Hi, I've got the next catalogue robot for you. University labs and small automation shops keep asking us for a machine they can order complete, wheel in and teach to do real handling work: fetch a part from a shelf, carry it to a bench, hold it with one hand and work on it with the other. So it's a wheeled humanoid with two seven-axis arms, a gripper on each, and a head with cameras that turns and nods. Each hand must hold 5 kg with the arm straight out, reach 650 mm from shoulder to fingertips and take things up to 50 mm wide. It has to work on shelves from 0.5 to 1.8 m high, about 400 mm in front of its shoulders, so the shoulders need 900 mm of travel up and down. Customers bring their own tools, so the wrist ends in an ISO 9409-1-31.5-4-M5 flange.

It drives itself around indoors on smooth floors and ramps up to 1 in 12, at 1 m/s between stations. It must pass a door 800 mm wide and 2.0 m high, and turn round in a 1.2 m aisle. Keep it under 180 kg for the tail lift. It runs 4 hours on 48 V, and charges at a dock by itself or from a hand charger. Anyone at either end must be able to stop it, and neither arms nor load may drop when the power goes. No cables hanging outside, please.

We'd sell about 100 a year. It's a premium product and function comes first, but cost still matters, and tooling has to pay for itself at that number. We assemble and test here and have a small machine shop. Around us are the usual suppliers: moulders, foundries, sheet-metal and welding shops, turners and millers, printing bureaus, extruders, platers and painters, board makers, and the drive and sensor catalogues.

# The design

**1. Loads with the arms straight out**

The load sits between the finger pads, 722 mm from the shoulder's pitch axis, 466 mm from the elbow and 256 mm from the wrist.
- Shoulder: 5 × 9.81 × 0.722 = 35 N m. The arm's own weight adds an estimated 19, so 54 N m.
- Elbow: 23 + 6 = 29 N m. Wrist: 12.5 + 1.5 = 14 N m.
- The lift carries about 40 kg with both loads, so 400 N.
- The column's foot sees 2 × 54 + 400 × 0.197 = 187 N m.
- A 1 in 12 ramp pulls with 167 × 9.81 × 0.083 = 136 N.

**2. Getting the shoulders up and down**

With fixed shoulders at 1.15 m, both shelves are 650 mm away in height and 400 mm in front: 763 mm, more than the arm's 725 mm. A folding leg with two 600 mm links could give the travel, but at the bottom its knee stands 580 mm out and holds 400 × 0.58 = 232 N m. I choose a fixed column with a carriage, which takes the shoulders from 940 to 1,840 mm.

- **Drive:** a 20 × 10 ball screw. The 1.27 N m servo gives 1.27 × 2π / 0.010 × 0.9 = 718 N.
- **Guides:** two 20 mm rails, 168 mm apart, with four blocks. Tilting puts about 0.5 kN on each block; each is rated at 17.8 kN. The rails are 1,160 mm long: 900 of stroke, 248 over the blocks and 12 of overrun.
- **Spine:** one 6063 extrusion with a closed cell behind each rail, about 14 kg. The same section in steel weighs 41 kg and takes the robot to 184 kg, over the limit.
- **Chest:** it hangs on two 12 mm blades that pass through 18 mm slots in the column's cover, closed by brushes.

**3. A tall robot that turns in an aisle**

Driven wheels at one end would sweep a circle of about 1.5 m. With both driven wheels at mid-length and a castor near each corner, the 600 × 800 mm base turns in about 0.96 m.

The length is set by tipping. With both loads out, an estimated 144 N m keeps the rear castors down. A ramp uses about 98 of it, and a gentle stop at 0.4 m/s² takes 167 × 0.4 × 98 / 136 = 48. Castors 100 mm further in would cost (1,638 − 420) × 0.1 = 122 N m, and even that stop would lift the rear ones. Battery, fuses and contactor therefore sit low, on the floor plate.

**4. Wheels that keep their grip over a ramp's edge**

At the edge of a 1 in 12 ramp the middle wheels leave the castors' line by up to 350 × 0.083 / 2 = 14.6 mm. Each wheel rides on a sprung trailing arm with about 15 mm each way, and presses on the floor with about 210 N. The ramp then needs a friction of 136 / 420 = 0.32. At the ramp's foot the wheels drop, and at the end of their travel each presses with only about 80 N, so about 1,000 N on the front castors asks for a friction of 83 / 160 = 0.52, before rolling drag. Grip there must be tested; if the wheels slip, they need softer springs with more preload. Two 7 N m brakes would hold 2 × 7 / 0.085 = 165 N, only 1.2 times the ramp's pull, so the hubs have 10 N m brakes, which hold 235 N, or 1.7 times.

If the supply fails, these brakes close at speed and tip the robot with 98 × 235 / 136 = 169 N m.
- **From a creep, loads out:** only 144 N m hold the rear castors down, but the stop lasts just 0.25 × 167 / 235 = 0.18 s. With the centre of mass 98 / 136 = 0.72 m up, the inertia is at least 167 × 0.72² = 87 kg m², so the castors rise by 25 / 87 × 0.18² / 2 × 0.65 m = 3 mm and drop back.
- **From full speed, arms drawn in:** both hands are then at most 200 mm in front of the shoulders. The loads alone give back 2 × 49 × 0.52 = 51 N m, and 195 against 169 keeps the castors down.

**5. Fourteen joints in three sizes**

One medium size throughout fails at the shoulder, at 30 N m rated against 54. One large size throughout puts needless bulk at the wrist. So there are three sizes of one layout: frameless motor, strain wave reducer, crossed roller bearing, spring-closed brake and hollow shaft.

| Size, axes | Load | Rated / peak | Motor × ratio | Reducer, average limit | Brake | Bearing: tilt / limit |
|---|---|---|---|---|---|---|
| 70, shoulder | 54 N m | 60 / 92 | 0.6 × 160 = 96 | 64 | 104 | 65 / 140 |
| 60, upper-arm roll and elbow | 29 | 30 / 54 | 0.39 × 120 = 47 | 51 | 54 | 39 / 95 |
| 50, forearm roll to tool | 14 | 14 / 28 | 0.2 × 100 = 20 | 14 | 20 | 20 / 50 |

The tilting moments are estimates. Both arms are the same article, so no link needs a left and a right pattern.

**6. Arm links without outside cables**

Links are hollow A356 castings that slide over the joints. A dowel clocks each end and radial M3 screws hold it; rubber rings cover these screws at the roll joints. Six loose cores run from board to board through the hollow shafts. The tool roll turns ±360°, too much for a short lead, so a four-circuit slip ring sits in its output tube.

**7. Fingers that hold 5 kg**

A linear servo pulls a spool with 400 N, and the spool swings two levers of 19 mm on links of 40 mm. Fully open, each pad presses with 200 × 19 × cos 21° / (40 × cos 11°) = 90 N. At a friction of 0.6 the pair holds 108 N against 49. The fingers stay parallel and open to 56 mm. The servo's screw locks itself.

**8. Eyes, power and stopping**

- The head turns ±80° and nods 15° down and 25° up on two bus servos. It has a depth camera, and so does the chest. Two lidars at opposite corners scan all round, just above the base. They only navigate: to stop it for people, they must be safety-rated scanners, bigger and dearer, that look out below 0.2 m to catch someone lying down. A relay of their own must stop the wheels alone, or a bench close by would stop the arms too.
- The 48 V, 30 Ah pack slides out at the rear. Two contact plates and a socket on the front panel charge it.
- Three stop buttons act on a two-channel relay: one low in the skirt at each end, and one on the rear hood, 0.65 m above the floor and 0.2 m in from the base's edge. The low one behind stays for someone on the floor, and keeps both end skirts the same piece. The drives brake to a standstill, and 1.5 s after the press a contactor cuts their supply.
- Three hold-to-release buttons free the brakes of the wheels or of one arm, from a separate pack. The lift's brake is left out, because the carriage would drop. A wrench on top of the screw winds it up.

**9. How it is made at a hundred a year**

- **Base, deck and covers:** laser-cut and bent sheet, which needs no tooling. The chassis is welded.
- **Arm links:** each pattern serves 200 castings a year; whether that pays for it is still to be costed. Walls are cast 5 mm thick; boring them for the joints leaves about 3.5 mm there.
- **Joint housings, shafts and flanges:** turned and drilled in 6061 and 7075.
- **Lift blocks and most gripper pieces:** milled 6061.
- **Chest shells:** vacuum-formed 3 mm ABS, with draft.
- **Head shells, column cap and neck:** printed PA12; moulds would not pay.
- **Bought:** reducers, motors, bearings, brakes, rails, screw, castors, hub motors, battery, sensors and electronics.

**10. Assembly and service**

1. Build each joint. Stator and brake are shrunk into warm housings before anything that heat would harm.
2. Weld the chassis; fit castors, wheels, power gear, skirts, battery and base top.
3. Fit the deck plate, its electronics and cover, then the lidars.
4. Build rails, screw and carriage on the spine, bolt it to the deck, hang the two energy chains and close the column.
5. Build neck, head, arms and grippers onto the chest's back plate. Put the rear shell in place, bolt the plate to the blades, then add the front plate and front shell.
6. Prove the stop circuit and calibrate.

The column's rear cover comes off with the chest in place. A gripper comes off with two screws.

**11. Check against the brief**

- Two seven-axis arms, moving head, standard flange: met.
- 5 kg a hand, arm straight out: not shown. The wrist uses all of its 14 N m rating and the elbow 29 of 30, on an estimated arm weight. That weight must be worked out before release; if it leaves no margin, the wrist needs size 60 and the elbow a longer motor. Heating in long holds is to be tested.
- Reach 650 mm: met, about 725.
- Travel 900 mm: met. Shelves 0.5 to 1.8 m: met by distance (595 mm to the low one); arm postures to be tested.
- Objects of 50 mm: met, 56.
- One hand holding, the other working: met by distance, as the shoulders are 498 mm apart and each arm reaches 722; postures to be worked out.
- Teaching: not shown. Computer and cameras are in the model, but the means of teaching must still be chosen and tried.
- Door: met, 605 mm wide with the arms hanging. The crown reaches 2.04 m at the top of the lift, so it drives through lowered by 120 mm, at 1.92 m.
- Aisle 1.2 m: met, 0.96 with the arms hanging.
- 1 m/s: met, 1.2, with the arms drawn in. With loads held out it must creep at about 0.25 m/s.
- Ramp 1 in 12: drive and brakes meet it on the slope; grip at its foot and tipping to be tested. Even with the arms in, the usual stop at 0.8 m/s² takes 98 + 96 = 194 of 195 N m on the way down, so the controller must drive slower and brake more gently there. With loads out, a ramp leaves 144 − 98 = 46 N m against tipping, less than a gentle stop takes, so the base controller bars ramps, and more than a creep, until the arms are drawn in, and they stay in on the ramp. It has the ramps on its map and the arms' angles from their controllers. If its inertial unit still feels 2° of slope with the arms out, it stops gently: 41 + 48 = 89 N m against 144.
- Under 180 kg: met, 157 estimated.
- 4 hours: to be tested. 1,440 Wh allows 360 W on average, and electronics and open brakes take about 150.
- Dock and hand charging: met on the robot; the dock and the charger are still to be chosen.
- Stops at both ends: met behind, by the button on the hood at 0.65 m. Missed in front, where the only one is 0.21 m above the floor, too low to reach in a hurry. It must rise to at least 0.6 m; a front place clear of chest and arms has to be worked out, and reaching both in a hurry tested.
- Driving itself among people: missed, as the lidars only navigate. Where the bigger safety-rated scanners sit, and how they see out through the skirts, has to be worked out.
- No outside cables: met.
- Nothing drops: met for arms and load, by brakes on arms, lift and wheels and the gripper's self-locking screw. The lift's brake holds 1.5 N m against 400 × 0.010 / 2π = 0.64. The neck has none, so the head may nod.
- Cost: not costed; parts, patterns, forming moulds and extrusion dies must be priced at 100 a year before release.

One limit to print in the catalogue: the 75 mm castors suit smooth floors, not door sills. From a standstill even 5 mm takes a push of about 920 × 0.58 = 530 N, and the driven wheels press on the floor with only 420.

The model below still has the plain lidars and, in front, only the low stop button. I won't release it until both are put right.

design.py (build123d, millimetres) builds the pieces and their assembly, and ends with product, the parts list, where each made piece names the folder of its shop programs. Its other words: bodies: what moves as one, the first standing still; joins: how the copies of a body hold; joints: a tree, each at 0 in the pose drawn; stops: copies that meet at the end of a range; loops: pins that close a linkage; couples: gears, screws, belts and cables; rolls: how it runs on the floor; springs: their two ends; cables: drawn only; order: each copy with the way it comes from, and how far; show: about six seconds of the product at work; along: threaded on before the wire is fixed; bends: pressed aside as the other moves; yearly: how many are made in a year; spec: the ratings, loads, sizes and flows of such a product; drives: what moves each axis; tools: tool points with their payload. Part 1 of 6:

FILE: design.py
"""Wheeled dual-arm humanoid on a lift column: two 7-axis arms, two grippers, a pan-tilt head, a 900 mm lift and a two-wheel base."""

import math
from collections import namedtuple
from functools import cache

from build123d import *


# ---------------------------------------------------------------- fits and threads
BOTH = (-1, 1)
SLIP = 0.02  # a pilot is this much under its H7 bore
SHRINK_TIGHT, HUB_TIGHT, RING_TIGHT = 0.08, 0.06, 0.01  # interference: stator and brake in warmed housings, hubs on the thin shafts, and bearing rings
GLUE_PLAY = 0.04
LEAD_IN = 0.4
CLEAR = {2: 2.4, 2.5: 2.9, 3: 3.4, 4: 4.5, 5: 5.5, 6: 6.6, 8: 9, 10: 11}
CAP_HEAD = {2: 3.8, 2.5: 4.5, 3: 5.5, 4: 7, 5: 8.5, 6: 10, 8: 13, 10: 16}
PITCH = {2: 0.4, 2.5: 0.45, 3: 0.5, 4: 0.7, 5: 0.8, 6: 1, 8: 1.25, 10: 1.5}

# ---------------------------------------------------------------- arm joint modules; z is the output's way, z = 0 the seam between two links
Module = namedtuple("Module", "d gear ratio teeth_d cup spline_w pcd case_screws boss_d boss_bore boss_pcd boss_screws boss_m race_d stack coil stator_bore rotor_bore motor_nm brake_d brake_w brake_nm rated peak speed")
J50 = Module(50, 14, 100, 35.6, 18.5, 6, 44, 6, 23, 11, 17, 6, 3, 30, 12, 2.8, 27, 18, 0.2, 36, 7, 0.2, 14, 28, 225)
J60 = Module(60, 17, 120, 43.2, 21.4, 6.5, 54, 12, 27.2, 11, 19, 6, 5, 40, 14, 4, 34, 25, 0.39, 44, 8, 0.45, 30, 54, 225)
J70 = Module(70, 20, 160, 50.8, 21.3, 7.5, 62, 12, 32, 16, 24, 8, 5, 48, 14, 4, 42, 32, 0.6, 48, 8, 0.65, 60, 92, 180)
MODULES = (J50, J60, J70)  # rated: under 70 % of motor times ratio, and within the reducers' limits for average torque (14, 51 and 64 N m)
# Elbow and shoulder brakes hold 54 and 104 N m, 1.8 and 1.9 times the level arm with 5 kg. The rotor takes its share of a stop, so the reducer stays under its peak torque.
# Class 12.9 screws clamp flexspline, output bearing and flange. At a friction of 0.15 they carry 27, 85 and 144 N m; the friction shims (0.4 or more) raise that past a collision's torque.
RACE_W, SHIM_T = 8, 0.1  # crossed roller bearing, with a friction shim on each side of its inner ring
FLANGE_TOP, FLANGE_GAP, FLANGE_WEB = 11, 0.4, 3.5
REAR_SCREWS, REAR_SEAT, REAR_NOTCH, SPLINE_HOLE = 3, 3, 5, 3.5
RADIAL_Z, RADIAL_DEPTH, NECK_COVERS = 7, 6.5, 30  # M3 screws that hold a link on a module, one between each two case screws; a barrel's neck covers this angle each way
CLOCK_PIN, CLOCK_OUT, CLOCK_WAY, BODY_PIN, FLANGE_PIN = (3, 6), 1.1, (3.2, 0.4), 270, 90  # a radial dowel in body and flange, the link's round keyway and how far its middle lies outside the bore, and the dowels' angles
HEAD_ROOM = (1.5, 4)  # a link that turns is this much wider, and so deep, round the heads of the case screws
SPIGOT_H, BOSS_T, NUT_RING_DEPTH = 2.5, 3, 1.5  # the output tube's ring is tapped so many screw diameters deep
BOSS_SCREW_L = {3: 20, 5: 25}
RACE_SPIGOT, RACE_STEP, RACE_NOSE = 5, 0.6, 2.6  # the output bearing's spigot shuts the radial holes; its nose, a step smaller, carries an O-ring past them and seals behind them
CORD, GLAND_W, GLAND_H = 0.6, 0.8, 0.45  # an O-ring at each of the gear case's three faces, squeezed by a quarter
SEAL_RACE, SEAL_FITTED, CIRCLIP_T = (20, 1.5), 4.5, 1  # the V-ring runs on a hardened support washer DIN 988 S 14 x 20
TUBE_D, TUBE_BORE, TUBE_END_D = 10, 7.5, 9.5
SHAFT_BORE, SHAFT_END_D, SHAFT_NOSE, CLIP_GROOVE = 11, 14, CIRCLIP_T + SEAL_RACE[1], (13.4, 1.1)  # groove of circlip DIN 471 14 x 1
LEAD_WAY, LEAD_NOTCH, LEAD_NOTCH_R = 5.4, 4.4, 20.2  # way for the leads of motor and brake, past brake and board
BALL_BORE, BALL_D, BALL_W, BALL_LIP, PRELOAD_GAP = 15, 21, 4, 1, 0.4  # rotor bearings 6702; a wave washer preloads the rear one
KEEPER_D, KEEPER_T, KEEPER_PCD, KEEPER_NIP = 33, 1, 27, 0.04  # the front one is fixed: a plate clamps its outer ring, and the wave generator's hub holds its inner ring
BELL_SPIGOT, BELL_WALL, BELL_HUB = 3, 1.2, 25  # the brake housing is the motor's end bell: a ring round the winding's head centres it
BRAKE_WALL, BRAKE_FLANGE_T, BRAKE_SCREW, BRAKE_HEX = 4.5, 6, 5.5, 16
BOARD_D, BOARD_T, BOARD_HOLE, BOARD_PCD = 45, 1.2, 9, 39.6
BOARD_ROOM, FILM_T = 36, 0.25  # bore of the board's seat, and the insulating film between the two
PHASE_PADS, PHASE_Y, PLUG_AT = (-6, 0, 6), 11.7, (11.8, 2.6)  # where the leads of motor and brake land on the board
SOCKET_IN, SOCKET_OUT, SOCKET_R, SOCKET_MOUTH, SOCKET_PITCH = 230, 310, 16.4, 12.2, 2  # the arm's cores come and go by two latching six-way sockets that face the middle
TOOL_PCD, TOOL_SPIGOT, TOOL_BORE, TOOL_PIN, TOOL_SEAT = 31.5, 40, 20, 5, 6  # ISO 9409-1-31.5-4-M5: four M5, spigot h8, centring bore H7, pin hole H7
TOOL_FACE, TOOL_WEB, TOOL_PIN_AT = 15, 2, (0, TOOL_PCD / 2)
TOOL_PIN_L, TOOL_PIN_OUT, TOOL_PIN_SLOT = 10, 3.5, 6  # the tool's dowel, how far it stands out of the flange, and the length of its slot in the gripper's foot
CAPSULE_D, CAPSULE_L, CAPSULE_SEAT, CAPSULE_LIP = 6.5, 13, 6.6, (5.5, 3)  # the tool roll's slip ring, its seat in the output tube's tail, and bore and length of the lip that it stops on
STUB_D, STUB_OUT, STUB_IN, STUB_FLATS = 4, 4, 3, (3.2, 3)  # the slip ring's shaft: how far it stands out and in; width and length of its two flats
STAY_T, STAY_W, STAY_EYE, STAY_FORK, STAY_PLAY, STAY_R = 0.5, 2.2, 5.2, (7.5, 10), 0.1, 1.2  # the forked stay that holds this shaft still
TOOL_FUSE, TOOL_FUSE_GAP, TOOL_CUPS_R = (3, 7), 2, 1.9  # the tool's fuse in its sleeve, how far it lies behind the socket, and the circle of the socket's solder cups

# ---------------------------------------------------------------- arm links; z along the link from its pitch axis, y along that axis
UPPER_ARM, FOREARM, WRIST = 256, 210, 114
SHOULDER_NECK, UPPER_TUBE, FORE_TUBE = 92, 150, 128  # pitch axis to the seam of the roll joint
LINK_WALL, CAST_WALL, SEAM_GAP = 3.5, 5, 0.3
BARREL_SEAM, CROWN = -18, 3.5
BAND_W, BAND_T, GROOVE, SCREW_SINK = 7, 0.8, 0.4, 0.65
CAP_T, CAP_RIM, CAP_SINK, CAP_LIP, CAP_BARB = 2.5, 4, 1.5, 4.5, 0.35
CAP_FINGERS, CAP_FINGER, CAP_NOTCH = 4, (6, 1.2), (4, 1.2)  # each finger bends 2.4 % under 19 N, so a cap goes in with 50 N; a blade in the rim's notch levers it out
Link = namedtuple("Link", "pitch roll length end rows")  # end: y of the barrel's outer face; rows: z, half width, y from, y to, widest line, fullness
SHOULDER_YOKE = Link(J70, J70, SHOULDER_NECK, 78, (
    (0, 30, -4, 73, 34, 2.6), (26, 28, -3, 73, 35, 2.5), (46, 25, -6, 66, 30, 2.3), (59, 26.5, -19, 55, 18, 2.1),
    (70, 32.5, -32, 44, 6, 2), (79, 38.5, -38.5, 39, 0, 2), (84, 38.5, -38.5, 38.5, 0, 2), (92, 38.5, -38.5, 38.5, 0, 2)))
UPPER_LINK = Link(J70, J60, UPPER_TUBE, -54, (
    (0, 31, -52, -19.5, -36, 3), (30, 29, -52, -19.5, -36, 3), (40, 28, -51.5, -19, -35, 3), (44, 27.5, -51, -5, -25, 2.7), (50, 27.5, -50, 13, -13, 2.4),
    (60, 28.5, -48, 26, -4, 2.2), (72, 31, -44, 31, 0, 2.1), (88, 33.5, -39, 33.5, 0, 2), (112, 33.5, -34, 33.5, 0, 2), (125, 33.5, -33.5, 33.5, 0, 2), (150, 33.5, -33.5, 33.5, 0, 2)))
ELBOW_YOKE = Link(J60, J60, UPPER_ARM - UPPER_TUBE, 78, (
    (0, 27, 8, 73, 40, 2.6), (28, 25, 12, 73, 42, 2.5), (46, 23.5, 14, 70, 44, 2.2), (62, 24.5, 5, 62, 37, 2), (76, 28, -13, 50, 22, 2),
    (88, 32, -30, 38, 5, 2), (96, 33.5, -33.5, 33.5, 0, 2), (106, 33.5, -33.5, 33.5, 0, 2)))
FORE_LINK = Link(J60, J50, FORE_TUBE, -51, (
    (0, 27, -49, -19.5, -34, 3), (26, 25, -49, -19.5, -34, 3), (35, 24, -48.5, -19, -33, 3), (39, 23, -48, -7, -25, 2.7), (45, 23.5, -47, 13, -12, 2.4),
    (53, 25.5, -44, 25, -2, 2.2), (62, 27.5, -41, 28, 0, 2.1), (74, 28.5, -36, 28.5, 0, 2), (94, 28.5, -29.5, 28.5, 0, 2), (106, 28.5, -28.5, 28.5, 0, 2), (128, 28.5, -28.5, 28.5, 0, 2)))
WRIST_YOKE = Link(J50, J50, FOREARM - FORE_TUBE, 68, (
    (0, 23, 0, 64, 32, 2.6), (24, 21.5, 5, 63, 34, 2.4), (40, 19.5, 4, 57, 32, 2.1), (52, 22, -9, 46, 21, 2),
    (62, 27, -24, 35, 6, 2), (70, 28.5, -28.5, 29, 0, 2), (75, 28.5, -28.5, 28.5, 0, 2), (82, 28.5, -28.5, 28.5, 0, 2)))
WRIST_LINK = Link(J50, J50, WRIST, -48, (
    (0, 23, -46, -19.5, -33, 3), (21, 22, -46, -19.5, -33, 3), (29, 21, -45.5, -19, -32, 3), (31.5, 22, -45, -5, -24, 2.9), (35, 24, -44.5, 18, -9, 2.7),
    (41, 26.5, -43, 26.5, -2, 2.3), (49, 28, -40, 28.5, 0, 2.1), (62, 28.5, -35, 28.5, 0, 2), (80, 28.5, -29.5, 28.5, 0, 2), (92, 28.5, -28.5, 28.5, 0, 2), (118, 28.5, -28.5, 28.5, 0, 2)))
FOOT_L, FOOT_D, FOOT_T, FOOT_PCD, FOOT_SCREWS, FOOT_PILOT = 98, 106, 8, 92, 6, 60

ARM_PLANE, SHOULDER_X, SHOULDER_Z, SHOULDER_RISE = -305, 249, 1820, 40
ARM_RANGES = (178, 130, 178, 140, 178, 128, 360)
POSE = {"right": (-2, 127, -6, 4, 0, 0, -8), "left": (6, 104, -12, -140, -8, -2, -12)}
SIDES = {"right": -1, "left": 1}

# ---------------------------------------------------------------- gripper; z from the tool flange, x across the jaws
GRIP_W, GRIP_T, GRIP_FOOT_T, GRIP_FOOT_DEEP, GRIP_SKIRT, GRIP_NOSE = 46, 32, 4, 44, 5.5, 86
DRIVE_PIVOT, OUTER_PIVOT = Vector(28, 0, 70), Vector(39, 0, 67.5)
JAW_LINK, JAW_LINK_T, JAW_GAP, JAW_PIN = 40, 6, 6.4, 3
JAW_OPEN, LEVER, LEVER_OPEN = 11, 19, 21  # lean of the links, and of the lever that the spool pulls
FINGER_L, FINGER_T, PAD_FACE, PAD_T, PAD_L = 26, 14, 7.6, 1, 19
GRIP_SCREWS, GRIP_LUG = ((17, 9), (17, 42)), (8, 10, 10)  # through the foot's lugs, and through the servo's ears
PUSHER_W, PUSHER_T, PUSHER_Z, PUSHER_EARS = 25, 22, (10, 56), (42, 10, 8)  # linear servo
PLUG_SHROUD, PLUG_NOSE, PLUG_KEY, PLUG_HEX, PLUG_Z = 8, 6.4, 2.6, 11, (-8, -6.5, -0.5)  # keyed M8 connector in the flange's middle; z of its seat, of its collar's top and of its tip
PIN_HEAD, PIN_PLAY, E_CLIP = (5, 1), 0.2, (2.3, 6, 0.6)  # the fingers' pins have a head, and a groove for an E-clip DIN 6799 2.3
SPOOL_D, SPOOL_H, SPOOL_THREAD = 23, 12, 4

# ---------------------------------------------------------------- base; its pieces are drawn in the robot's own frame
BASE_W, BASE_L, BASE_R, SKIRT_T = 600, 800, 50, 1.5
FLOOR_Z, FLOOR_T, BASE_TOP, TOP_T = 29, 4, 266, 2
FLOOR_TOP, SKIRT_TOP = FLOOR_Z + FLOOR_T, BASE_TOP - TOP_T
SKIRT_SEAM, SKIRT_SCREW_Z, SKIRT_FOOT_SCREWS = 170, (70, 227), ((-110, -386), (110, -386))
SKIRT_FOOT = 134  # its flange ends short of the castors' wells
WALL_X, WALL_T, WALL_L, WALL_FLANGE = 122, 4, 690, 40
RIB_Y, RIB_T, TOP_SCREW = 200, 4, (272, 186)
CASTOR_AT, CASTOR_H, CASTOR_HOLES, CASTOR_WELL, CASTOR_D, CASTOR_TRAIL = (205, 326), 100, (61.5, 51.5), 132, 75, 24  # as far out as they can swivel inside the skirts
HAT_W, HAT_L, HAT_T = 2 * (CASTOR_AT[0] - WALL_X), 80, 8
TRACK, WHEEL_D, WHEEL_W, HUB_PCD, HUB_PILOT, HUB_TAIL = 480, 170, 56, 76, 60, 52
SWING_X, SWING_T, SPRING_Y, SPRING_Z, SPRING_L = 190, 20, 120, 100, 110  # trailing arm
PIVOT_Y, PIVOT_Z, PIVOT_BOSS = -150, 52, 16  # low and far ahead, so that braking and reversing take little load off the wheel
SWING, SEAT_T, LUG_T, PIVOT_L, PIVOT_WASHER = 5.7, 3, 8, 40, 1.5  # the wheel rises and drops 15
STOP_Z, STOP_WINDOW, STOP_SIDE = 214, 56, 68  # the stop button's pocket wraps the corner to STOP_SIDE from each face
LIGHT_Z, LIGHT_H, LIGHT_SIDE = 128, 9, 72
HATCH_Z, HATCH_SIDE, HATCH_WINDOW, HATCH_SCREW, HATCH_T = (207, BASE_TOP), 104, 86, 96, 1
LIDAR_AT, LIDAR_D, LIDAR_H, LIDAR_SCREW = (250, -350), 44, 44, 23
PANEL_W, PANEL_Z, PANEL_INSET, PANEL_T = 272, (57, 240), 9, 1.5
PRY_NOTCH, SKIRT_NOTCH, DOCK_NOTCH = (30, 3), (30, 4), (3, 5)  # in the panels' top, the skirts' foot and the insulator's ends
CLINCH = {3: (4.2, 6.3, 1.5), 4: (5.4, 7.9, 2)}  # self-clinching nuts: hole, body, height
DOCK_W, DOCK_H, DOCK_Z, CONTACT, CONTACT_X, CONTACT_SCREW = 216, 62, 108, (52, 36, 3), 56, (18, 12)
CORE_W, CORE_L, CORE_CUT, CORE_T = 500, 710, 60, 1.5
PULL_AT, PULL = (95, 140), (80, 52)  # recessed pull in each side
DECK_Z, DECK_PLATE_T, DECK_TOP, DECK_CREASE, DECK_RIM, DECK_T = 316.5, 10, 398, 334, 318, 1.5  # its sides lean down to the crease, and a rim stands upright below it
DECK_UPPER, DECK_LOWER = (208, 392, 294, 286), (227, 400, 300, 310)  # x, y of the two ends of a cut corner
DECK_SCREWS = [(i * 143, y) for i in BOTH for y in (-280, 0, 280)]
BUTTON_Z, PANEL_HOLE = 366, 22.3
BATTERY, BATTERY_Y, BATTERY_Z, BATTERY_FOOT, RUNNER_T = (170, 380, 160), 130, 68, 5.5, 4  # it slides out through the service panel

# ---------------------------------------------------------------- column and lift
COLUMN_W, COLUMN_FRONT, COLUMN_R, COLUMN_TOP, COLUMN_CAP, COVER_T = 336, -200, 16, 1812, 18, 2
COLUMN_BACK, COVER_SCREW_Y, COVER_SCREW_Z = -66, -84, (450, 880, 1310, 1740)
SLOT_X, SLOT_W, SLOT_Z = 84, 18, (597, 1790)
TRIM_X, TRIM_W, TRIM_T = 53.5, 25, 3
HOOD_BACK, HOOD_TOP, HOOD_BROW, HOOD_FLARE, CLIP_Y, CLIP_T = 320, 940, -25, 4, (10, 265), 4
SPINE_W, SPINE_FACE, SPINE_BACK, SPINE_WEB, CHANNEL_W = 212, -148, -68, 6, 124
SPINE_PORTS, SPINE_COVER_SCREWS = [(i * 97, y) for i in BOTH for y in (-139, -77)], [(i * 48, z) for i in BOTH for z in (450, 1100, 1700)]
FOOT_PLATE, FOOT_PLATE_Y, FOOT_BOLTS = (296, 160, 15), -108, [(i * 131, y) for i in BOTH for y in (-170, -108, -46)]
SERVICE_WINDOW, SERVICE_HOLES = (90, 480, 648), ((12, 676), (16, 805))  # in the web: the motor's way out, a key hole and a grease hole
SEAT_STOCK, WEB_PAD, RAIL_SHOULDER = 0.5, 2, 3  # the rails' seats, the shoulder for the master rail and the pad under the screw's blocks are milled in one set-up
CHAIN, CHAIN_ROOM, CHAIN_LINK, CHAIN_R, CHAIN_X, CHAIN_SEATS = (28, 15), (20, 10), 20, 50, 139, ((-4.5, 5), (3, 6.5))  # energy chains and the cables in them
CLAMP_Z, CLAMP_SCREW, CLAMP_H = (1125, 1550), 7, 26  # their ends on spine and carriage
RAIL_W, RAIL_Z, RAIL_PITCH, RAIL_H, BLOCK_L, BLOCK_Z, BLOCK_HOLES = 20, (625, 1785), 60, 30, 78, (1550, 1720), (32, 36)  # profile rail 20
STROKE, RISE, OVERRUN, LEAD = 900, 20, 6, 10
SCREW_Y, SCREW_Z, NUT_Z, NUT_PCD, MOTOR_Z, MOTOR_PCD = -128, (735, 1765), 1690, 47, 655, 70  # ball screw 20 x 10
WIND_HEX, WIND_TOP, WIND_HOLE = 10, 1818, 20  # without power, a socket wrench through the cap winds the lift up with 2 N m; the brake slips, and holds the load again at once
MOUNT_W, MOUNT_FRONT, MOUNT_SCREW_X, MOUNT_PIN, RETAINER_T = 70, -160, 24, (6, 16), 3
PIN_SLOT = 9  # of a block's two dowels one enters a reamed hole in the spine, and the other a slot of this length that points at it
BEARING_D, BEARING_W, MOTOR_PILOT, KEY_SLOT, SCREW_GROOVE = 32, 9, 50, (10, 40), (14.3, 1.1)  # groove of circlip DIN 471 15 x 1
CARRIAGE, CARRIAGE_Z = (224, 230, 10), 1635
BLADE_T, BLADE_Z, BLADE_SCREWS, HARNESS_Z = 12, (1530, 1645), (1545, 1588, 1630), 1663

# ---------------------------------------------------------------- chest and head
CHEST_OUTLINE = ((94, 1407, 28), (217, 1662, 70), (217, 1725, 30), (161, 1792, 30), (44, 1853, 14))  # x, z, radius of each corner
CHEST_ROUNDING = (35, 55, 50, 25, 23, 24)  # how far the flat front lies inside the bottom, flank, side, shoulder, slope and top
CHEST_DEEP, CHEST_WALL, CHEST_DRAFT, CHEST_GAP = 95, 3, 0.05, 0.3
ARM_HOLE, NECK_HOLE, SENSOR_SLOT, SENSOR_Z = 81, 36, (84, 12), 1681
SENSOR_SILL, SILL_R = (87, 23, 1, 4), SENSOR_SLOT[1] / 2 + 1.5  # a shallow recess round the slot: width, height, depth, and how far its middle lies under the slot's
BADGE_Z, BADGE_W, BADGE_H, BADGE_FLAT, BADGE_T = 1781, 208, 80, 108, 2
FRAME_W, BACK_T, FRONT_T, SHOULDER_BLOCK = 112, 8, 6, (112, 15)
SHELF_Z, SHELF, SHELL_POSTS, SHELL_PEGS = 1772, (100, 12), ((-50, 1560), (50, 1560), (-40, 1740), (40, 1740)), ((-55, 1545), (55, 1545), (-22, 1794), (22, 1794))
SERVO, SERVO_AXIS, HORN_T, HORN_PCD, SERVO_HOLES = (21.4, 51, 40), 11, 4, 14, [(i * 7.5, y) for i in BOTH for y in (7, 35)]  # bus servo
HEAD_Z, HEAD_W, HEAD_UP, HEAD_DOWN, HEAD_DEEP, HEAD_WALL, HEAD_SEAM = 1938, 182, 82, 80, 88, 2.5, 22  # the neck holds the head clear of the chest at every yaw and pitch
FACE_W, FACE_BROW, FACE_TOP, FACE_CHIN, FACE_DEPTH, FACE_T = 140, 18, 44, -68, 49, 3
HEAD_SCREWS, NECK_D = ((-77, -8), (77, -8), (0, 68)), 30
CAMERA, CAMERA_HOLES, EYE_Z, EYE_DEPTH, EYE_DIP = (90, 25, 25), 45, 28, 46, 10  # the head's camera looks down a little, toward the hands
BROW_T, WINDOW, WINDOW_Z, PANE = 5, (82, 12), 26, (85, 14, 1.5)  # the window passes 45 degrees down, 26 up and 47 outward; the camera sees 39, 19 and 43.5


# ================================================================ modelling aids
UP = (Align.CENTER, Align.CENTER, Align.MIN)
DOWN = (Align.CENTER, Align.CENTER, Align.MAX)
X, Y, Z = Vector(1, 0, 0), Vector(0, 1, 0), Vector(0, 0, 1)


def polar(radius, angle, z=0):
    return Vector(radius * math.cos(math.radians(angle)), radius * math.sin(math.radians(angle)), z)


def circle_of(diameter, count, start=0):
    return [tuple(polar(diameter / 2, start + k * 360 / count))[:2] for k in range(count)]


def corners(a, b, x=0, y=0):
    return [(x + i * a / 2, y + j * b / 2) for i in (-1, 1) for j in (-1, 1)]


def at(point, outward):
    """A place on a face, its z pointing out of the face."""
    return Plane(origin=tuple(point), z_dir=tuple(outward)).location


def half_section(points):
    """The half section of a turned piece from (diameter, z) or (diameter, z, chamfer)."""
    spots, line = [Vector(p[0] / 2, p[1]) for p in points], []
    for k, (point, spot) in enumerate(zip(points, spots)):
        beside = (spots[k - 1], spots[(k + 1) % len(spots)])
        line += [spot + (other - spot).normalized() * point[2] for other in beside] if len(point) > 2 else [spot]
    return Plane.XZ * Face(Wire.make_polygon(line))


def tapped(m, depth):
    """A blind tapped hole under z = 0: the thread at its major diameter, and the tap drill three pitches deeper."""
    core, end = m - PITCH[m], -depth - 3 * PITCH[m]
    return Solid.revolve(half_section([(0, 0), (m, 0), (m, -depth), (core, -depth), (core, end), (0, end - core / 2 * math.tan(math.radians(20)))]), 360, Axis.Z)


def blind(d, depth):
    """A drilled blind hole under z = 0."""
    return Solid.revolve(half_section([(0, 0), (d, 0), (d, -depth), (0, -depth - d / 2 * math.tan(math.radians(31)))]), 360, Axis.Z)


def countersunk(m, depth, sink=0):
    """A hole for an ISO 10642 screw whose head lies sink under z = 0."""
    head = 2.24 * m
    return Solid.revolve(half_section([(0, 0), (head + 2 * sink, 0), (CLEAR[m], -sink - (head - CLEAR[m]) / 2), (CLEAR[m], -depth), (0, -depth)]), 360, Axis.Z)


def blend(rows, count):
    """Rows at even steps, on curves that pass through the given rows and never overshoot them."""
    steps = [math.hypot(b[0] - a[0], max(abs(v - u) for u, v in zip(a[1:4], b[1:4]))) for a, b in zip(rows, rows[1:])]
    rates = [[(v - u) / h for u, v in zip(a, b)] for a, b, h in zip(rows, rows[1:], steps)]
    slopes = [rates[0], *([2 * p * q / (p + q) if p * q > 0 else 0 for p, q in zip(a, b)] for a, b in zip(rates, rates[1:])), rates[-1]]
    out = []
    for i in range(count):
        s, k = i * sum(steps) / (count - 1), 0
        while k < len(steps) - 1 and s > steps[k]:
            s, k = s - steps[k], k + 1
        t, h = s / steps[k], steps[k]
        out.append(tuple((1 + 2 * t) * (1 - t) ** 2 * a + t * (1 - t) ** 2 * h * p + t * t * (3 - 2 * t) * b + t * t * (t - 1) * h * q
                         for a, b, p, q in zip(rows[k], rows[k + 1], slopes[k], slopes[k + 1])))
    return out


def inside(rows, wall):
    """The rows of the room that lies one wall inside a lofted body."""
    fine, out = blend(rows, 240), []
    for row in fine[::4] + fine[-1:]:
        near = [(r, math.sqrt(wall ** 2 - (r[0] - row[0]) ** 2)) for r in fine if abs(r[0] - row[0]) < wall]
        low, high = max(r[2] + t for r, t in near), min(r[3] - t for r, t in near)
        share = (row[4] - row[2]) / (row[3] - row[2])
        out.append((row[0], min(r[1] - t for r, t in near), low, high, low + share * (high - low), row[5]))
    return out


def oval(z, half, low, high, widest, fullness, lower=None):
    """A closed section at z: a fullness of 2 is an ellipse, 3 a full one; lower holds for the half toward low, if it differs."""
    points = []
    for k in range(20):
        c, s = math.cos(k * math.pi / 10), math.sin(k * math.pi / 10)
        n = lower if lower and c < 0 else fullness
        reach = (abs(c) ** n + abs(s) ** n) ** (-1 / n)
        points.append(Vector(half * s * reach, widest + (high - widest if c > 0 else widest - low) * c * reach, z))
    return Wire([Edge.make_spline(points, periodic=True, parameters=list(range(21)))])


def lofted(rows, count=36):
    return Solid.make_loft([oval(*row) for row in blend(rows, count)])


def screw(name):
    """A standard screw from its name: socket cap (ISO4762), button (ISO7380) or countersunk (ISO10642)."""
    kind, size = name.split(" M")
    m, length = (float(v) for v in size.split("x"))
    tip = [(m, -length, 0.1 * m), (0, -length)]
    head = {"ISO4762": CAP_HEAD.get(m), "ISO7380": 1.9 * m if m < 6 else 1.75 * m, "ISO10642": 2.24 * m}[kind]
    top, key = {"ISO4762": (m, 0.8 * m), "ISO7380": (0.55 * m, 0.62 * m), "ISO10642": (0, 0.62 * m)}[kind]
    outline = {"ISO4762": [(head, top, 0.1 * m), (head, 0), (m, 0)], "ISO7380": [(0.45 * head, top), (0.8 * head, 0.62 * top), (head, 0.15 * top), (head, 0), (m, 0)],
               "ISO10642": [(head, 0), (m, -0.62 * m)]}[kind]
    with BuildPart() as part:
        revolve(half_section([(0, top), *outline, *tip]), Axis.Z)
        with BuildSketch(Plane.XY.offset(top)):
            RegularPolygon(key / 2, 6, major_radius=False)
        extrude(amount=-0.4 * m, mode=Mode.SUBTRACT)
    return part.part


def turned(points):
    """A plain turned piece."""
    with BuildPart() as part:
        revolve(half_section(points), Axis.Z)
    return part.part


def tube(bore, d, low, high, edge=0):
    cut = (edge,) if edge else ()
    return turned([(bore, low, *cut), (d, low, *cut), (d, high, *cut), (bore, high, *cut)])


def brick(x0, x1, y0, y1, z0, z1):
    return Solid.make_box(abs(x1 - x0), abs(y1 - y0), abs(z1 - z0), Plane((min(x0, x1), min(y0, y1), min(z0, z1))))


def across_y(y):
    """A sketch plane at y whose axes are x and z; it looks toward the front."""
    return Plane.XZ.offset(-y)


def across_x(x):
    """A sketch plane at x whose axes are y and z."""
    return Plane.YZ.offset(x)


def mirrored(half):
    """A whole outline from its right half, which runs from the bottom up."""
    return [*half, *((-p[0], *p[1:]) for p in half[::-1])]


def rounded(points, radii):
    """A face through points, each corner rounded by its radius."""
    spots, edges, ends = [Vector(p[0], p[1]) for p in points], [], []
    for k, (spot, r) in enumerate(zip(spots, radii)):
        a, b = (spots[k - 1] - spot).normalized(), (spots[(k + 1) % len(spots)] - spot).normalized()
        half = math.radians(a.get_angle(b)) / 2
        ends.append((spot + a * (r / math.tan(half)), spot + (a + b).normalized() * (r / math.sin(half) - r), spot + b * (r / math.tan(half))))
    for k, r in enumerate(radii):
        edges += [Edge.make_three_point_arc(*ends[k])] if r else []
        edges.append(Edge.make_line(ends[k][2], ends[(k + 1) % len(ends)][0]))
    return Face(Wire(edges))


def moved_in(points, amounts):
    """The corners of a counter-clockwise polygon whose sides move inward; side k runs from corner k - 1 to corner k."""
    spots, out = [Vector(p[0], p[1]) for p in points], []
    normals = [Z.cross((spot - spots[k - 1]).normalized()) for k, spot in enumerate(spots)]
    for k, spot in enumerate(spots):
        a, b, da, db = normals[k], normals[(k + 1) % len(spots)], amounts[k], amounts[(k + 1) % len(spots)]
        det = a.X * b.Y - a.Y * b.X
        out.append((spot.X + (da * b.Y - db * a.Y) / det, spot.Y + (db * a.X - da * b.X) / det))
    return out


def strip(points, t, r):
    """The section of a bent sheet: points follow one face, and the sheet lies on their left; r is the inner radius."""
    spots = [Vector(*p) for p in points]
    sides = [Z.cross((b - a).normalized()) for a, b in zip(spots, spots[1:])]
    pairs = list(zip([sides[0], *sides], [*sides, sides[-1]]))
    other = [p + (a + b) * (t / (1 + a.dot(b))) for p, (a, b) in zip(spots, pairs)]
    turns = [a.cross(b).Z for a, b in pairs]
    radii = lambda sense: [0 if abs(v) < 1e-6 else r + t * (v * sense > 0) for v in turns]
    return rounded([tuple(p) for p in spots + other[::-1]], radii(1) + radii(-1)[::-1])


def tray(base, leaves, t, r, gap=0.0, relief=0.0):
    """A sheet with flanges. base: the corners of its outer face, counter-clockwise from outside. leaves[k]: the free corners of the flange on the side that ends
    at corner k, beginning at that end. gap keeps neighbouring flanges apart, relief their bends."""
    base = [Vector(p) for p in base]
    normal = (base[1] - base[0]).cross(base[2] - base[1]).normalized()
    plane, setbacks, ways = Plane(origin=base[0], x_dir=(base[1] - base[0]).normalized(), z_dir=normal), [0] * len(base), {}
    for k, free in leaves.items():
        u = (base[k] - base[k - 1]).normalized()
        reach = Vector(free[0]) - base[k]
        down = (reach - u * reach.dot(u)).normalized()
        ways[k] = (u, down, u.cross(normal).get_angle(down))
        setbacks[k] = (r + t) * math.tan(math.radians(ways[k][2]) / 2)
    flat = [plane.from_local_coords(p) for p in moved_in([tuple(plane.to_local_coords(p)) for p in base], setbacks)]
    solids = [Solid.extrude(Face(Wire.make_polygon(flat)), normal * -t)]
    for k, (u, down, angle) in ways.items():
        a, b, hinge = flat[k - 1] + u * relief, flat[k] - u * relief, Axis(flat[k] - normal * (r + t), u)
        solids.append(Solid.revolve(Face(Wire.make_polygon([a, b, b - normal * t, a - normal * t])), angle, hinge))
        shift, inward = u.cross(normal) * setbacks[k] + down * setbacks[k], u.cross(down)
        free = [Vector(p) - inward * inward.dot(Vector(p) - base[k]) for p in leaves[k]]
        free[0] -= u * gap * ((k + 1) % len(base) in leaves)
        free[-1] += u * gap * ((k - 1) % len(base) in leaves)
        solids.append(Solid.extrude(Face(Wire.make_polygon([a + shift, b + shift, *free])), inward * t))
    return solids[0].fuse(*solids[1:]).clean()


# ================================================================ joint modules
Stack = namedtuple("Stack", "rear_pcd pilot stator_d bell_d brake_case_d lead_r spline spline_back web ball web_back iron iron_back case_end brake brake_back rings seat board")


@cache
def stack(j):
    """Diameters that follow from a module's size, and the z of its faces from front to back."""
    spline = -RACE_W / 2 - j.cup
    web = spline - j.spline_w - SPIGOT_H
    iron = web - BALL_LIP - BALL_W - 0.7 - j.coil
    case_end = iron - j.stack - j.coil - 0.7
    brake = case_end - 2 - PRELOAD_GAP
    brake_back = brake - j.brake_w
    board = brake_back - 5.2
    return Stack(j.d - 6, round(j.teeth_d + 2.7), j.d - 12, j.d - 11, j.brake_d + 2 * BRAKE_WALL, j.brake_d / 2 + 1, spline, spline - j.spline_w, web, web + KEEPER_NIP - BALL_W, web - BALL_LIP - BALL_W,
                 iron, iron - j.stack, case_end, brake, brake_back, brake_back - 3.6, board + FILM_T, board)


def radial(j, radius, z, pin, barrel=False):
    """The places of a ring of radial screws; the dowel takes the place at the angle pin."""
    turns = [k * 360 / j.case_screws for k in range(1, j.case_screws)]
    return [at(polar(radius, pin + a, z), polar(1, pin + a)) for a in turns if not barrel or NECK_COVERS < a < 360 - NECK_COVERS]


def clock_seat(j, z, pin):
    """The mouth of a dowel's hole."""
    return at(polar(j.d / 2, pin, z), polar(1, pin))


def case_screws(j):
    """They pass between the radial screws."""
    return circle_of(j.pcd, j.case_screws, 180 / j.case_screws - BODY_PIN)


def boss_screws(j):
    return circle_of(j.boss_pcd, j.boss_screws)


def flange_back(j):
    back = RACE_W / 2
    return [(j.boss_bore, back, 0.3), (j.race_d - 2, back), (j.race_d - 2, back + FLANGE_GAP), (j.d - SLIP, back + FLANGE_GAP)]


def flange_section(j):
    recess, web = j.boss_pcd + CAP_HEAD[j.boss_m] + 1, RACE_W / 2 + FLANGE_WEB
    return [*flange_back(j), (j.d - SLIP, FLANGE_TOP, 0.5), (recess, FLANGE_TOP, LEAD_IN), (recess, web), (j.boss_bore, web)]


def output_flange(j):
    with BuildPart() as part:
        revolve(half_section(flange_section(j)), Axis.Z)
        with Locations(*boss_screws(j)):
            Hole(CLEAR[j.boss_m] / 2, 2 * FLANGE_TOP)
        with Locations(*radial(j, j.d / 2, RADIAL_Z, FLANGE_PIN)):
            add(tapped(3, RADIAL_DEPTH), mode=Mode.SUBTRACT)
        with Locations(clock_seat(j, RADIAL_Z, FLANGE_PIN)):
            add(blind(CLOCK_PIN[0], RADIAL_DEPTH), mode=Mode.SUBTRACT)
    return part.part


def tool_flange_section():
    shoulder, web = TOOL_FACE - TOOL_SEAT, RACE_W / 2 + TOOL_WEB
    return [*flange_back(J50), (J50.d - SLIP, shoulder, 0.5), (TOOL_SPIGOT - SLIP, shoulder), (TOOL_SPIGOT - SLIP, TOOL_FACE, LEAD_IN), (TOOL_BORE, TOOL_FACE, LEAD_IN), (TOOL_BORE, web), (J50.boss_bore, web)]


def make_tool_flange():
    """Its own six screws lie under the depth of the centring bore."""
    with BuildPart() as part:
        revolve(half_section(tool_flange_section()), Axis.Z)
        with Locations(Plane.XY.offset(TOOL_FACE)):
            with Locations(*boss_screws(J50)):
                CounterBoreHole(CLEAR[3] / 2, 3, TOOL_FACE - RACE_W / 2 - TOOL_WEB, TOOL_FACE)
            with PolarLocations(TOOL_PCD / 2, 4, 45):
                Hole(5 / 2, TOOL_FACE)
            with Locations(TOOL_PIN_AT):
                Hole(TOOL_PIN / 2, TOOL_FACE)
    return part.part


def gland(j, face, inward):
    """The recess for an O-ring at the mouth of a pilot bore, from the face inward."""
    pilot, floor = stack(j).pilot, face + inward * GLAND_H
    return [(pilot + 2 * GLAND_W, face), (pilot + 2 * GLAND_W, floor), (pilot, floor)]


def o_ring(bore):
    with BuildPart() as part:
        Torus((bore + CORD) / 2, CORD / 2)
    return part.part


def spline_o_ring(j):
    return o_ring(stack(j).pilot)


def bearing_o_ring(j):
    return o_ring(stack(j).pilot - 2 * GLAND_H)


def gear_housing_section(j):
    s, front = stack(j), -RACE_W / 2
    mouth, ramp = s.pilot + RACE_STEP, front - RACE_SPIGOT
    return [*gland(j, s.spline, 1)[::-1], (j.d - SLIP, s.spline, 0.3), (j.d - SLIP, front, 0.3), (mouth, front, 0.3), (mouth, ramp), (s.pilot, ramp - 0.8)]


def gear_housing(j):
    with BuildPart() as part:
        revolve(half_section(gear_housing_section(j)), Axis.Z)
        with Locations(*case_screws(j)):
            Hole(CLEAR[3] / 2, 2 * j.cup)
        with Locations(*radial(j, j.d / 2, -RADIAL_Z, BODY_PIN)):
            Cylinder(3 / 2, 10, align=DOWN, mode=Mode.SUBTRACT)
        with Locations(clock_seat(j, -RADIAL_Z, BODY_PIN)):
            Hole(CLOCK_PIN[0] / 2, 10)
    return part.part


def dowel(d, length):
    return turned([(0, 0), (d, 0, 0.1 * d), (d, length, 0.1 * d), (0, length)])


def motor_housing_section(j):
    s, seat = stack(j), stack(j).stator_d - SHRINK_TIGHT
    bell = s.case_end + BELL_SPIGOT + 0.2
    return [(BALL_D - RING_TIGHT, s.web, 0.3), (s.pilot, s.web), *gland(j, s.spline_back, -1)[::-1], (j.d - 0.2, s.spline_back, 0.3), (j.d - 0.2, s.case_end, 0.5), (s.bell_d, s.case_end, 0.3), (s.bell_d, bell),
            (seat, bell, 0.3), (seat, s.iron), (seat - 1.6, s.iron), (seat - 1.6, s.web_back), (BALL_D - 1.6, s.web_back), (BALL_D - 1.6, s.ball), (BALL_D - RING_TIGHT, s.ball)]


KEEPER_SCREWS, BOARD_SCREWS = circle_of(KEEPER_PCD, 3), circle_of(BOARD_PCD, 3, 90)


def motor_housing(j):
    s = stack(j)
    with BuildPart() as part:
        revolve(half_section(motor_housing_section(j)), Axis.Z)
        with Locations(Plane.XY.offset(s.spline_back)), Locations(*case_screws(j)):
            add(tapped(3, 9.5), mode=Mode.SUBTRACT)
        with Locations(*(at((x, y, s.case_end), (0, 0, -1)) for x, y in circle_of(s.rear_pcd, REAR_SCREWS, 30))):
            add(tapped(2.5, 6), mode=Mode.SUBTRACT)
        with Locations(Plane.XY.offset(s.web)), Locations(*KEEPER_SCREWS):
            Hole(2.5 / 2, s.web - s.web_back)
    return part.part


def make_rotor_bearing_retainer():
    with BuildPart() as part:
        with BuildSketch():
            Circle(KEEPER_D / 2)
            Circle((BALL_D - 1.6) / 2, mode=Mode.SUBTRACT)
            with Locations(*KEEPER_SCREWS):
                Circle(CLEAR[2.5] / 2, mode=Mode.SUBTRACT)
        extrude(amount=KEEPER_T)
    return part.part


def brake_housing_section(j):
    """The back of its flange stops the module on the shoulder of the link's bore."""
    s = stack(j)
    hub, back = s.case_end + BELL_SPIGOT, s.case_end - BRAKE_FLANGE_T
    bore, spigot = j.brake_d - SHRINK_TIGHT, s.bell_d - SLIP
    return [(BALL_D - 1.6, s.brake), (bore, s.brake), (bore, s.seat, LEAD_IN), (s.brake_case_d, s.seat, 0.3), (s.brake_case_d, back), (j.d - 0.2, back, 0.3), (j.d - 0.2, s.case_end),
            (spigot, s.case_end), (spigot, hub, 0.3), (BALL_D + SLIP, hub, 0.3),
            (BALL_D + SLIP, s.brake + BALL_LIP), (BALL_D - 1.6, s.brake + BALL_LIP)]


def brake_screw(j):
    """The top of the set screw that locks the brake."""
    return at((-j.brake_d / 2 - 4, 0, stack(j).brake - BRAKE_SCREW), -X)


def brake_housing(j):
    s = stack(j)
    with BuildPart() as part:
        revolve(half_section(brake_housing_section(j)), Axis.Z)
        add(tube(BELL_HUB, s.bell_d - 2 * BELL_WALL, s.case_end, s.case_end + BELL_SPIGOT), mode=Mode.SUBTRACT)  # room for the winding's head
        with BuildSketch(Plane.XY.offset(s.board)), PolarLocations(s.rear_pcd / 2 + REAR_NOTCH / 2, REAR_SCREWS, 30):
            SlotCenterToCenter(REAR_NOTCH, REAR_NOTCH)
        extrude(amount=s.case_end - REAR_SEAT - s.board, mode=Mode.SUBTRACT)
        with Locations(Plane.XY.offset(s.case_end)), PolarLocations(s.rear_pcd / 2, REAR_SCREWS, 30):
            Hole(CLEAR[2.5] / 2, REAR_SEAT)
        if j.brake_d == BOARD_ROOM:
            with Locations(*(at((x, y, s.seat), -Z) for x, y in BOARD_SCREWS)):
                add(tapped(2, 5.5), mode=Mode.SUBTRACT)
        with Locations((s.lead_r, 0, s.brake)):
            Cylinder(LEAD_WAY / 2, 30, mode=Mode.SUBTRACT)
        with Locations(brake_screw(j)):
            Cylinder(3 / 2, 12, mode=Mode.SUBTRACT)
    return part.part


def board_seat_section(j):
    s = stack(j)
    return [(BOARD_ROOM, s.seat, LEAD_IN), (j.brake_d, s.seat, 0.3), (j.brake_d, s.brake_back, LEAD_IN), (BOARD_ROOM, s.brake_back, 0.3)]


def board_seat(j):
    """Carries the board behind a brake that is wider than the board's screws. It is shrunk in with the brake, and backs it up."""
    with BuildPart() as part:
        revolve(half_section(board_seat_section(j)), Axis.Z)
        with Locations(Plane.XY.offset(stack(j).brake_back)), Locations(*BOARD_SCREWS):
            Hole(2 / 2)
    return part.part


def rotor_shaft_section(j):
    s, end, seat = stack(j), SHAFT_END_D + HUB_TIGHT, BALL_BORE + RING_TIGHT
    hub, tail, rear = s.spline - 0.3, s.brake_back - 1.8, s.brake + BALL_LIP + PRELOAD_GAP + BALL_W
    nose = [(SHAFT_BORE, hub + SHAFT_NOSE, 0.2), (SHAFT_END_D - SLIP, hub + SHAFT_NOSE, 0.3), (SHAFT_END_D - SLIP, hub + CLIP_GROOVE[1]), (CLIP_GROOVE[0], hub + CLIP_GROOVE[1]), (CLIP_GROOVE[0], hub),
            (SHAFT_END_D - SLIP, hub), (end, hub - 0.5)]
    collar = [(j.rotor_bore + 2, s.web_back - 0.7), (j.rotor_bore + 2, s.iron), (j.rotor_bore + HUB_TIGHT, s.iron), (j.rotor_bore + HUB_TIGHT, s.iron_back + 0.2, LEAD_IN)]
    return [*nose, (end, s.web - 0.2), (seat, s.web - 0.2, 0.2), (seat, s.ball), (BALL_BORE + 1.6, s.ball),
            (BALL_BORE + 1.6, s.web_back - 0.7), *collar, (BALL_BORE + 1.6, s.iron_back + 0.2), (BALL_BORE + 1.6, rear), (seat, rear), (seat, s.brake - 0.5),
            (end, s.brake - 0.5), (end, s.brake_back + 0.2), (SHAFT_END_D - GLUE_PLAY, s.brake_back - 0.3), (SHAFT_END_D - GLUE_PLAY, tail, LEAD_IN), (SHAFT_BORE, tail, 0.3)]


def rotor_shaft(j):
    return turned(rotor_shaft_section(j))


def capsule_seat(tail):
    """The bore at the tail of the tool roll's tube, from its mouth inward."""
    (lip, length), floor = CAPSULE_LIP, tail + CAPSULE_L
    return [(CAPSULE_SEAT, tail, LEAD_IN), (CAPSULE_SEAT, floor), (lip, floor), (lip, floor + length), (TUBE_BORE, floor + length + (TUBE_BORE - lip) / 2 * math.tan(math.radians(20)))]

def output_tube_section(j, tool=False):
    s, face, nose = stack(j), -RACE_W / 2 - BOSS_T, RACE_W / 2 + FLANGE_WEB - 0.5
    back = face - NUT_RING_DEPTH * j.boss_m
    return [(TUBE_BORE, nose, 0.6), (j.boss_bore - SLIP, nose, LEAD_IN), (j.boss_bore - SLIP, face), (j.boss_d, face), (j.boss_d, back, 0.3), (TUBE_D, back),
            (TUBE_D, s.rings + 1.5), (TUBE_END_D - GLUE_PLAY, s.rings + 1.5), (TUBE_END_D - GLUE_PLAY, s.rings, 0.2), *(capsule_seat(s.rings) if tool else [(TUBE_BORE, s.rings, 0.3)])]


def output_tube(j, tool=False):
    """Clamps the flexspline, centres bearing and flange, guards the cable and brings the output's angle back to the board."""
    with BuildPart() as part:
        revolve(half_section(output_tube_section(j, tool)), Axis.Z)
        with Locations(*boss_screws(j)):
            Hole(j.boss_m / 2, 20)
    return part.part


def make_joint_board():
    with BuildPart() as part:
        Cylinder(BOARD_D / 2, BOARD_T, align=UP)
        Hole(BOARD_HOLE / 2)
        with PolarLocations(BOARD_PCD / 2, 3, 30):
            Hole(2.2 / 2)
        with BuildSketch(), Locations((LEAD_NOTCH_R + LEAD_NOTCH, 0)):  # the phase leads come up here
            SlotCenterToCenter(2 * LEAD_NOTCH, LEAD_NOTCH)
        extrude(amount=BOARD_T, mode=Mode.SUBTRACT)
    return part.part


def make_board_insulator():
    """Keeps the board's vias off the metal seat, and passes its heat."""
    with BuildPart() as part:
        with BuildSketch():
            Circle(BOARD_D / 2 + 0.25)
            Circle(BOARD_ROOM / 2 - 0.25, mode=Mode.SUBTRACT)
            with Locations(*BOARD_SCREWS):
                Circle(2.2 / 2, mode=Mode.SUBTRACT)
            Rectangle(BOARD_D, LEAD_NOTCH, align=(Align.MIN, Align.CENTER), mode=Mode.SUBTRACT)
        extrude(amount=FILM_T)
    return part.part


def circular_spline(j):
    s, bore = stack(j), j.teeth_d + 0.05  # the fine teeth are drawn as smooth faces
    with BuildPart() as part:
        revolve(half_section([(bore, s.spline + SPIGOT_H - 0.1), (s.pilot - SLIP, s.spline + SPIGOT_H - 0.1, 0.3), (s.pilot - SLIP, s.spline), (j.d - SLIP, s.spline, 0.3),
                              (j.d - SLIP, s.spline_back, 0.3), (s.pilot - SLIP, s.spline_back), (s.pilot - SLIP, s.web + 0.2, 0.3), (bore, s.web + 0.2)]), Axis.Z)
        with Locations(Plane.XY.offset(s.spline)), Locations(*case_screws(j)):
            Hole(SPLINE_HOLE / 2, 20)
    return part.part


def flexspline(j):
    """A thin cup, whose diaphragm thickens toward the screwed boss."""
    s, top, d, wall, root = stack(j), -RACE_W / 2, j.teeth_d - 0.25, 0.5, 1.2
    with BuildPart() as part:
        revolve(half_section([(j.boss_bore, top), (j.boss_d, top), (j.boss_d, top - 0.6), (d - 0.4, top - 0.6, 1.2), (d - 0.4, s.spline + 0.5), (d, s.spline), (d, s.spline_back), (d - 0.4 - 2 * wall, s.spline_back),
                              (d - 0.4 - 2 * wall, top - 0.6 - wall, 0.9), (j.boss_d, top - 0.6 - root), (j.boss_d, top - BOSS_T), (j.boss_bore, top - BOSS_T)]), Axis.Z)
        with Locations(*boss_screws(j)):
            Hole(CLEAR[j.boss_m] / 2, 10)
    return part.part


def wave_generator(j):
    s, d = stack(j), j.teeth_d - 1.8  # its ellipse of a few tenths isn't drawn
    front, back, balls = s.spline - 0.3, s.spline_back + 0.3, 0.82 * j.teeth_d
    return turned([(SHAFT_END_D, front), (balls - 2, front), (balls - 2, front - 1.5), (balls + 2, front - 1.5), (balls + 2, front), (d, front, 0.3), (d, back, 0.3),
                   (balls + 2, back), (balls + 2, back + 1.5), (balls - 2, back + 1.5), (balls - 2, back), (BALL_BORE + 2, back), (BALL_BORE + 2, s.ball + BALL_W), (SHAFT_END_D, s.ball + BALL_W)])


BEARING_SEAL_Z = 1 - RACE_W / 2 - RACE_SPIGOT - RACE_NOSE


def output_bearing_outer(j):
    """A flanged ring: the screws' heads stand on the flange, outside the raceway, and a spigot centres it in the gear housing."""
    h, d, hub, bore, inner = RACE_W / 2, j.race_d + 0.4, j.pcd - 6, stack(j).pilot, j.teeth_d + 0.4
    pilot, nose, root, end = bore + RACE_STEP - SLIP, bore - 0.06, bore - 2 * GLAND_H, -h - RACE_SPIGOT - RACE_NOSE
    spigot = [(inner, end), (nose, end, 0.3), (nose, BEARING_SEAL_Z - GLAND_W / 2), (root, BEARING_SEAL_Z - GLAND_W / 2), (root, BEARING_SEAL_Z + GLAND_W / 2), (nose, BEARING_SEAL_Z + GLAND_W / 2),
              (nose, -h - RACE_SPIGOT - 0.3), (pilot, -h - RACE_SPIGOT)]
    with BuildPart() as part:
        revolve(half_section([(d, -h), (inner, -h), *spigot, (pilot, -h), (j.d - 0.2, -h, 0.3), (j.d - 0.2, 0, 0.3), (hub, 0), (hub, h, 0.3),
                              (d, h), (d, 2), (d + 3.8, 0), (d, -2)]), Axis.Z)
        with Locations(*case_screws(j)):
            Hole(CLEAR[3] / 2, RACE_W)
    return part.part


def output_bearing_inner(j):
    h, d = RACE_W / 2 - SHIM_T, j.race_d + 0.3  # the row of crossed rollers is drawn as one ridge on this ring
    with BuildPart() as part:
        revolve(half_section([(j.boss_bore, -h), (d - 0.6, -h), (d - 0.6, -2), (d, -2), (d + 3.8, 0), (d, 2), (d - 0.6, 2), (d - 0.6, h), (j.boss_bore, h)]), Axis.Z)
        with Locations(*boss_screws(j)):
            Hole(CLEAR[j.boss_m] / 2)
    return part.part


def friction_shim(j):
    with BuildPart() as part:
        with BuildSketch():
            Circle(j.boss_d / 2)
            Circle(j.boss_bore / 2 + 0.1, mode=Mode.SUBTRACT)
            with Locations(*boss_screws(j)):
                Circle(CLEAR[j.boss_m] / 2, mode=Mode.SUBTRACT)
        extrude(amount=SHIM_T)
    return part.part


def circlip(groove):
    inner = groove / 2
    with BuildPart() as part:
        with BuildSketch():
            with Locations((0, 0.4)):
                Circle(inner + 1.7)
            with Locations((-3.35, -4), (3.35, -4)):  # lugs
                Rectangle(3.4, 10, align=(Align.CENTER, Align.MAX))
            Circle(inner + 3.5, mode=Mode.INTERSECT)
            Circle(inner, mode=Mode.SUBTRACT)
            Rectangle(3.3, 14, align=(Align.CENTER, Align.MAX), mode=Mode.SUBTRACT)
            with Locations((-3.35, -inner - 1.1), (3.35, -inner - 1.1)):
                Circle(1.7 / 2, mode=Mode.SUBTRACT)
        extrude(amount=CIRCLIP_T)
    return part.part


def make_preload_washer():
    """Six waves, drawn 0.2 into the lip that they press on."""
    with BuildPart() as part:
        add(tube(BALL_D - 2.4, BALL_D - 0.2, PRELOAD_GAP - 0.15, PRELOAD_GAP))
        with PolarLocations(BALL_D / 2 - 0.65, 6), Locations((0, 0, -0.2)):
            Box(0.9, 1.5, PRELOAD_GAP + 0.1, align=UP)
    return part.part


def set_screw(m, length):
    with BuildPart() as part:
        add(turned([(0, 0), (m, 0, 0.08 * m), (m, -length, 0.13 * m), (0, -length)]))
        with BuildSketch():
            RegularPolygon(m / 4, 6, major_radius=False)
        extrude(amount=-0.55 * m, mode=Mode.SUBTRACT)
    return part.part


def make_brake_set_screw():
    return set_screw(3, 4)


def stator(j):
    s = stack(j)
    outer, inner = s.stator_d - 3, j.stator_bore + 1.6
    return turned([(j.stator_bore, s.iron), (inner, s.iron), (inner, s.iron + j.coil, 0.8), (outer, s.iron + j.coil, 0.8), (outer, s.iron), (s.stator_d, s.iron), (s.stator_d, s.iron_back),
                   (outer, s.iron_back), (outer, s.iron_back - j.coil, 0.8), (inner, s.iron_back - j.coil, 0.8), (inner, s.iron_back), (j.stator_bore, s.iron_back)])


def rotor(j):
    return tube(j.rotor_bore, j.stator_bore - 1, stack(j).iron_back, stack(j).iron)


def make_rotor_bearing_outer():
    d, mid = BALL_BORE + 3, BALL_W / 2
    return turned([(d, 0), (BALL_D, 0, 0.2), (BALL_D, BALL_W, 0.2), (d, BALL_W), (d, mid + 0.7), (d + 1.4, mid), (d, mid - 0.7)])


def make_rotor_bearing_inner():
    d, mid = BALL_BORE + 2.9, BALL_W / 2  # the balls are drawn as one ridge on this ring
    return turned([(BALL_BORE, 0, 0.2), (d, 0), (d, mid - 0.7), (d + 1.4, mid), (d, mid + 0.7), (d, BALL_W), (BALL_BORE, BALL_W, 0.2)])


def brake_body(j):
    bore, room, back = BRAKE_HEX + 3, j.brake_d - 4, -j.brake_w
    return turned([(bore, 0), (j.brake_d, 0, 0.3), (j.brake_d, back), (bore, back), (bore, back + 0.9), (room, back + 0.9), (room, back + 2.1), (bore, back + 2.1)])


def brake_disc(j):
    """Lined on both faces, and free to slide on its hub. It slips at its rating, so a stop from full speed stays within the reducer's peak torque."""
    with BuildPart() as part:
        with BuildSketch(Plane.XY.offset(1 - j.brake_w)):
            Circle((j.brake_d - 5) / 2)
            RegularPolygon(BRAKE_HEX / 2 + SLIP, 6, major_radius=False, mode=Mode.SUBTRACT)
        extrude(amount=1)
    return part.part


def brake_hub(j):
    front, back = -0.5, -j.brake_w - 0.3
    with BuildPart() as part:
        add(turned([(SHAFT_END_D, back), (BRAKE_HEX + 3, back), (BRAKE_HEX + 3, front, 1.4), (SHAFT_END_D, front)]))
        with BuildSketch():
            RegularPolygon(BRAKE_HEX / 2, 6, major_radius=False)
        extrude(amount=back, mode=Mode.INTERSECT)
    return part.part


def make_motor_encoder_ring():
    """Two tracks of 1.5 mm poles on a steel carrier. Their field dies away within 3 mm, short of the output ring's sensor."""
    return turned([(SHAFT_END_D, -0.3), (34, -0.3), (34, -3.8), (21, -3.8), (21, -1.8), (SHAFT_END_D, -1.8)])


def make_output_encoder_ring():
    return tube(TUBE_END_D, 19, 0, 1.5)


def make_grease_seal():
    """A V-ring stretched on the output tube, its lip on the race at the rotor shaft's end."""
    return turned([(TUBE_D - 0.5, SEAL_FITTED), (14, SEAL_FITTED), (16, 2.2), (12.6, 1.9), (16.4, 0.1), (16.4, -0.3), (15, -0.3), (TUBE_D - 0.5, 1.9)])


def make_seal_race():
    return tube(SHAFT_END_D + SLIP, SEAL_RACE[0], 0, SEAL_RACE[1])


def make_cable_bush():
    return turned([(6, 1, 0.4), (10, 1), (10, 0), (TUBE_BORE + 0.2, 0), (TUBE_BORE + 0.2, -7.5, 0.3), (6, -7.5, 0.3)])


def make_slip_ring_case():
    """z = 0 is the face that the shaft leaves. Rings, brushes and bearing stay undrawn"""
    bore, room, floor = STUB_D + 0.05, STUB_D + 0.85, STUB_IN + 0.05
    return turned([(bore, 0), (CAPSULE_D, 0, 0.2), (CAPSULE_D, CAPSULE_L, 0.2), (0, CAPSULE_L), (0, floor), (room, floor), (room, STUB_IN - 1.05), (bore, STUB_IN - 1.05)])


def make_slip_ring_shaft():
    """Its four leads leave by its tip."""
    with BuildPart() as part:
        add(turned([(0, -STUB_OUT), (STUB_D, -STUB_OUT, 0.3), (STUB_D, STUB_IN - 1), (STUB_D + 0.8, STUB_IN - 1), (STUB_D + 0.8, STUB_IN), (0, STUB_IN)]))
        with BuildSketch(Plane.XY.offset(-STUB_OUT)), GridLocations(STUB_FLATS[0] + STUB_D, 1, 2, 1):
            Rectangle(STUB_D, STUB_D)
        extrude(amount=STUB_FLATS[1], mode=Mode.SUBTRACT)
    return part.part


STAY_SCREW = (0, -BOARD_PCD / 2)


def make_slip_ring_stay():
    """It lies on the board between the two bus sockets, under one of the board's screws. Its fork keeps the slip ring's shaft from turning, and leaves it free to run out."""
    with BuildPart() as part:
        with BuildSketch() as outline:
            Rectangle(*STAY_FORK)
            Rectangle(STAY_W, BOARD_PCD / 2, align=(Align.CENTER, Align.MAX))
            with Locations(STAY_SCREW):
                Circle(STAY_EYE / 2)
            fillet([v for v in outline.vertices() if v.Y > STAY_SCREW[1] + 1], STAY_R)
            with Locations((0, STAY_FORK[1] / 2)):
                SlotCenterToCenter(STAY_FORK[1] + STUB_FLATS[0], STUB_FLATS[0] + STAY_PLAY, rotation=90, mode=Mode.SUBTRACT)
            chamfer(outline.vertices().group_by(Axis.Y)[-1].sort_by(Axis.X)[1:3], LEAD_IN)
            with Locations(STAY_SCREW):
                Circle(CLEAR[2] / 2, mode=Mode.SUBTRACT)
        extrude(amount=STAY_T)
    return part.part


# ================================================================ arm links
def outer_radius(j):
    return j.d / 2 + LINK_WALL


ABOUT_Y = Rot(-90, 0, 0)  # turns a piece's z onto the pitch axis
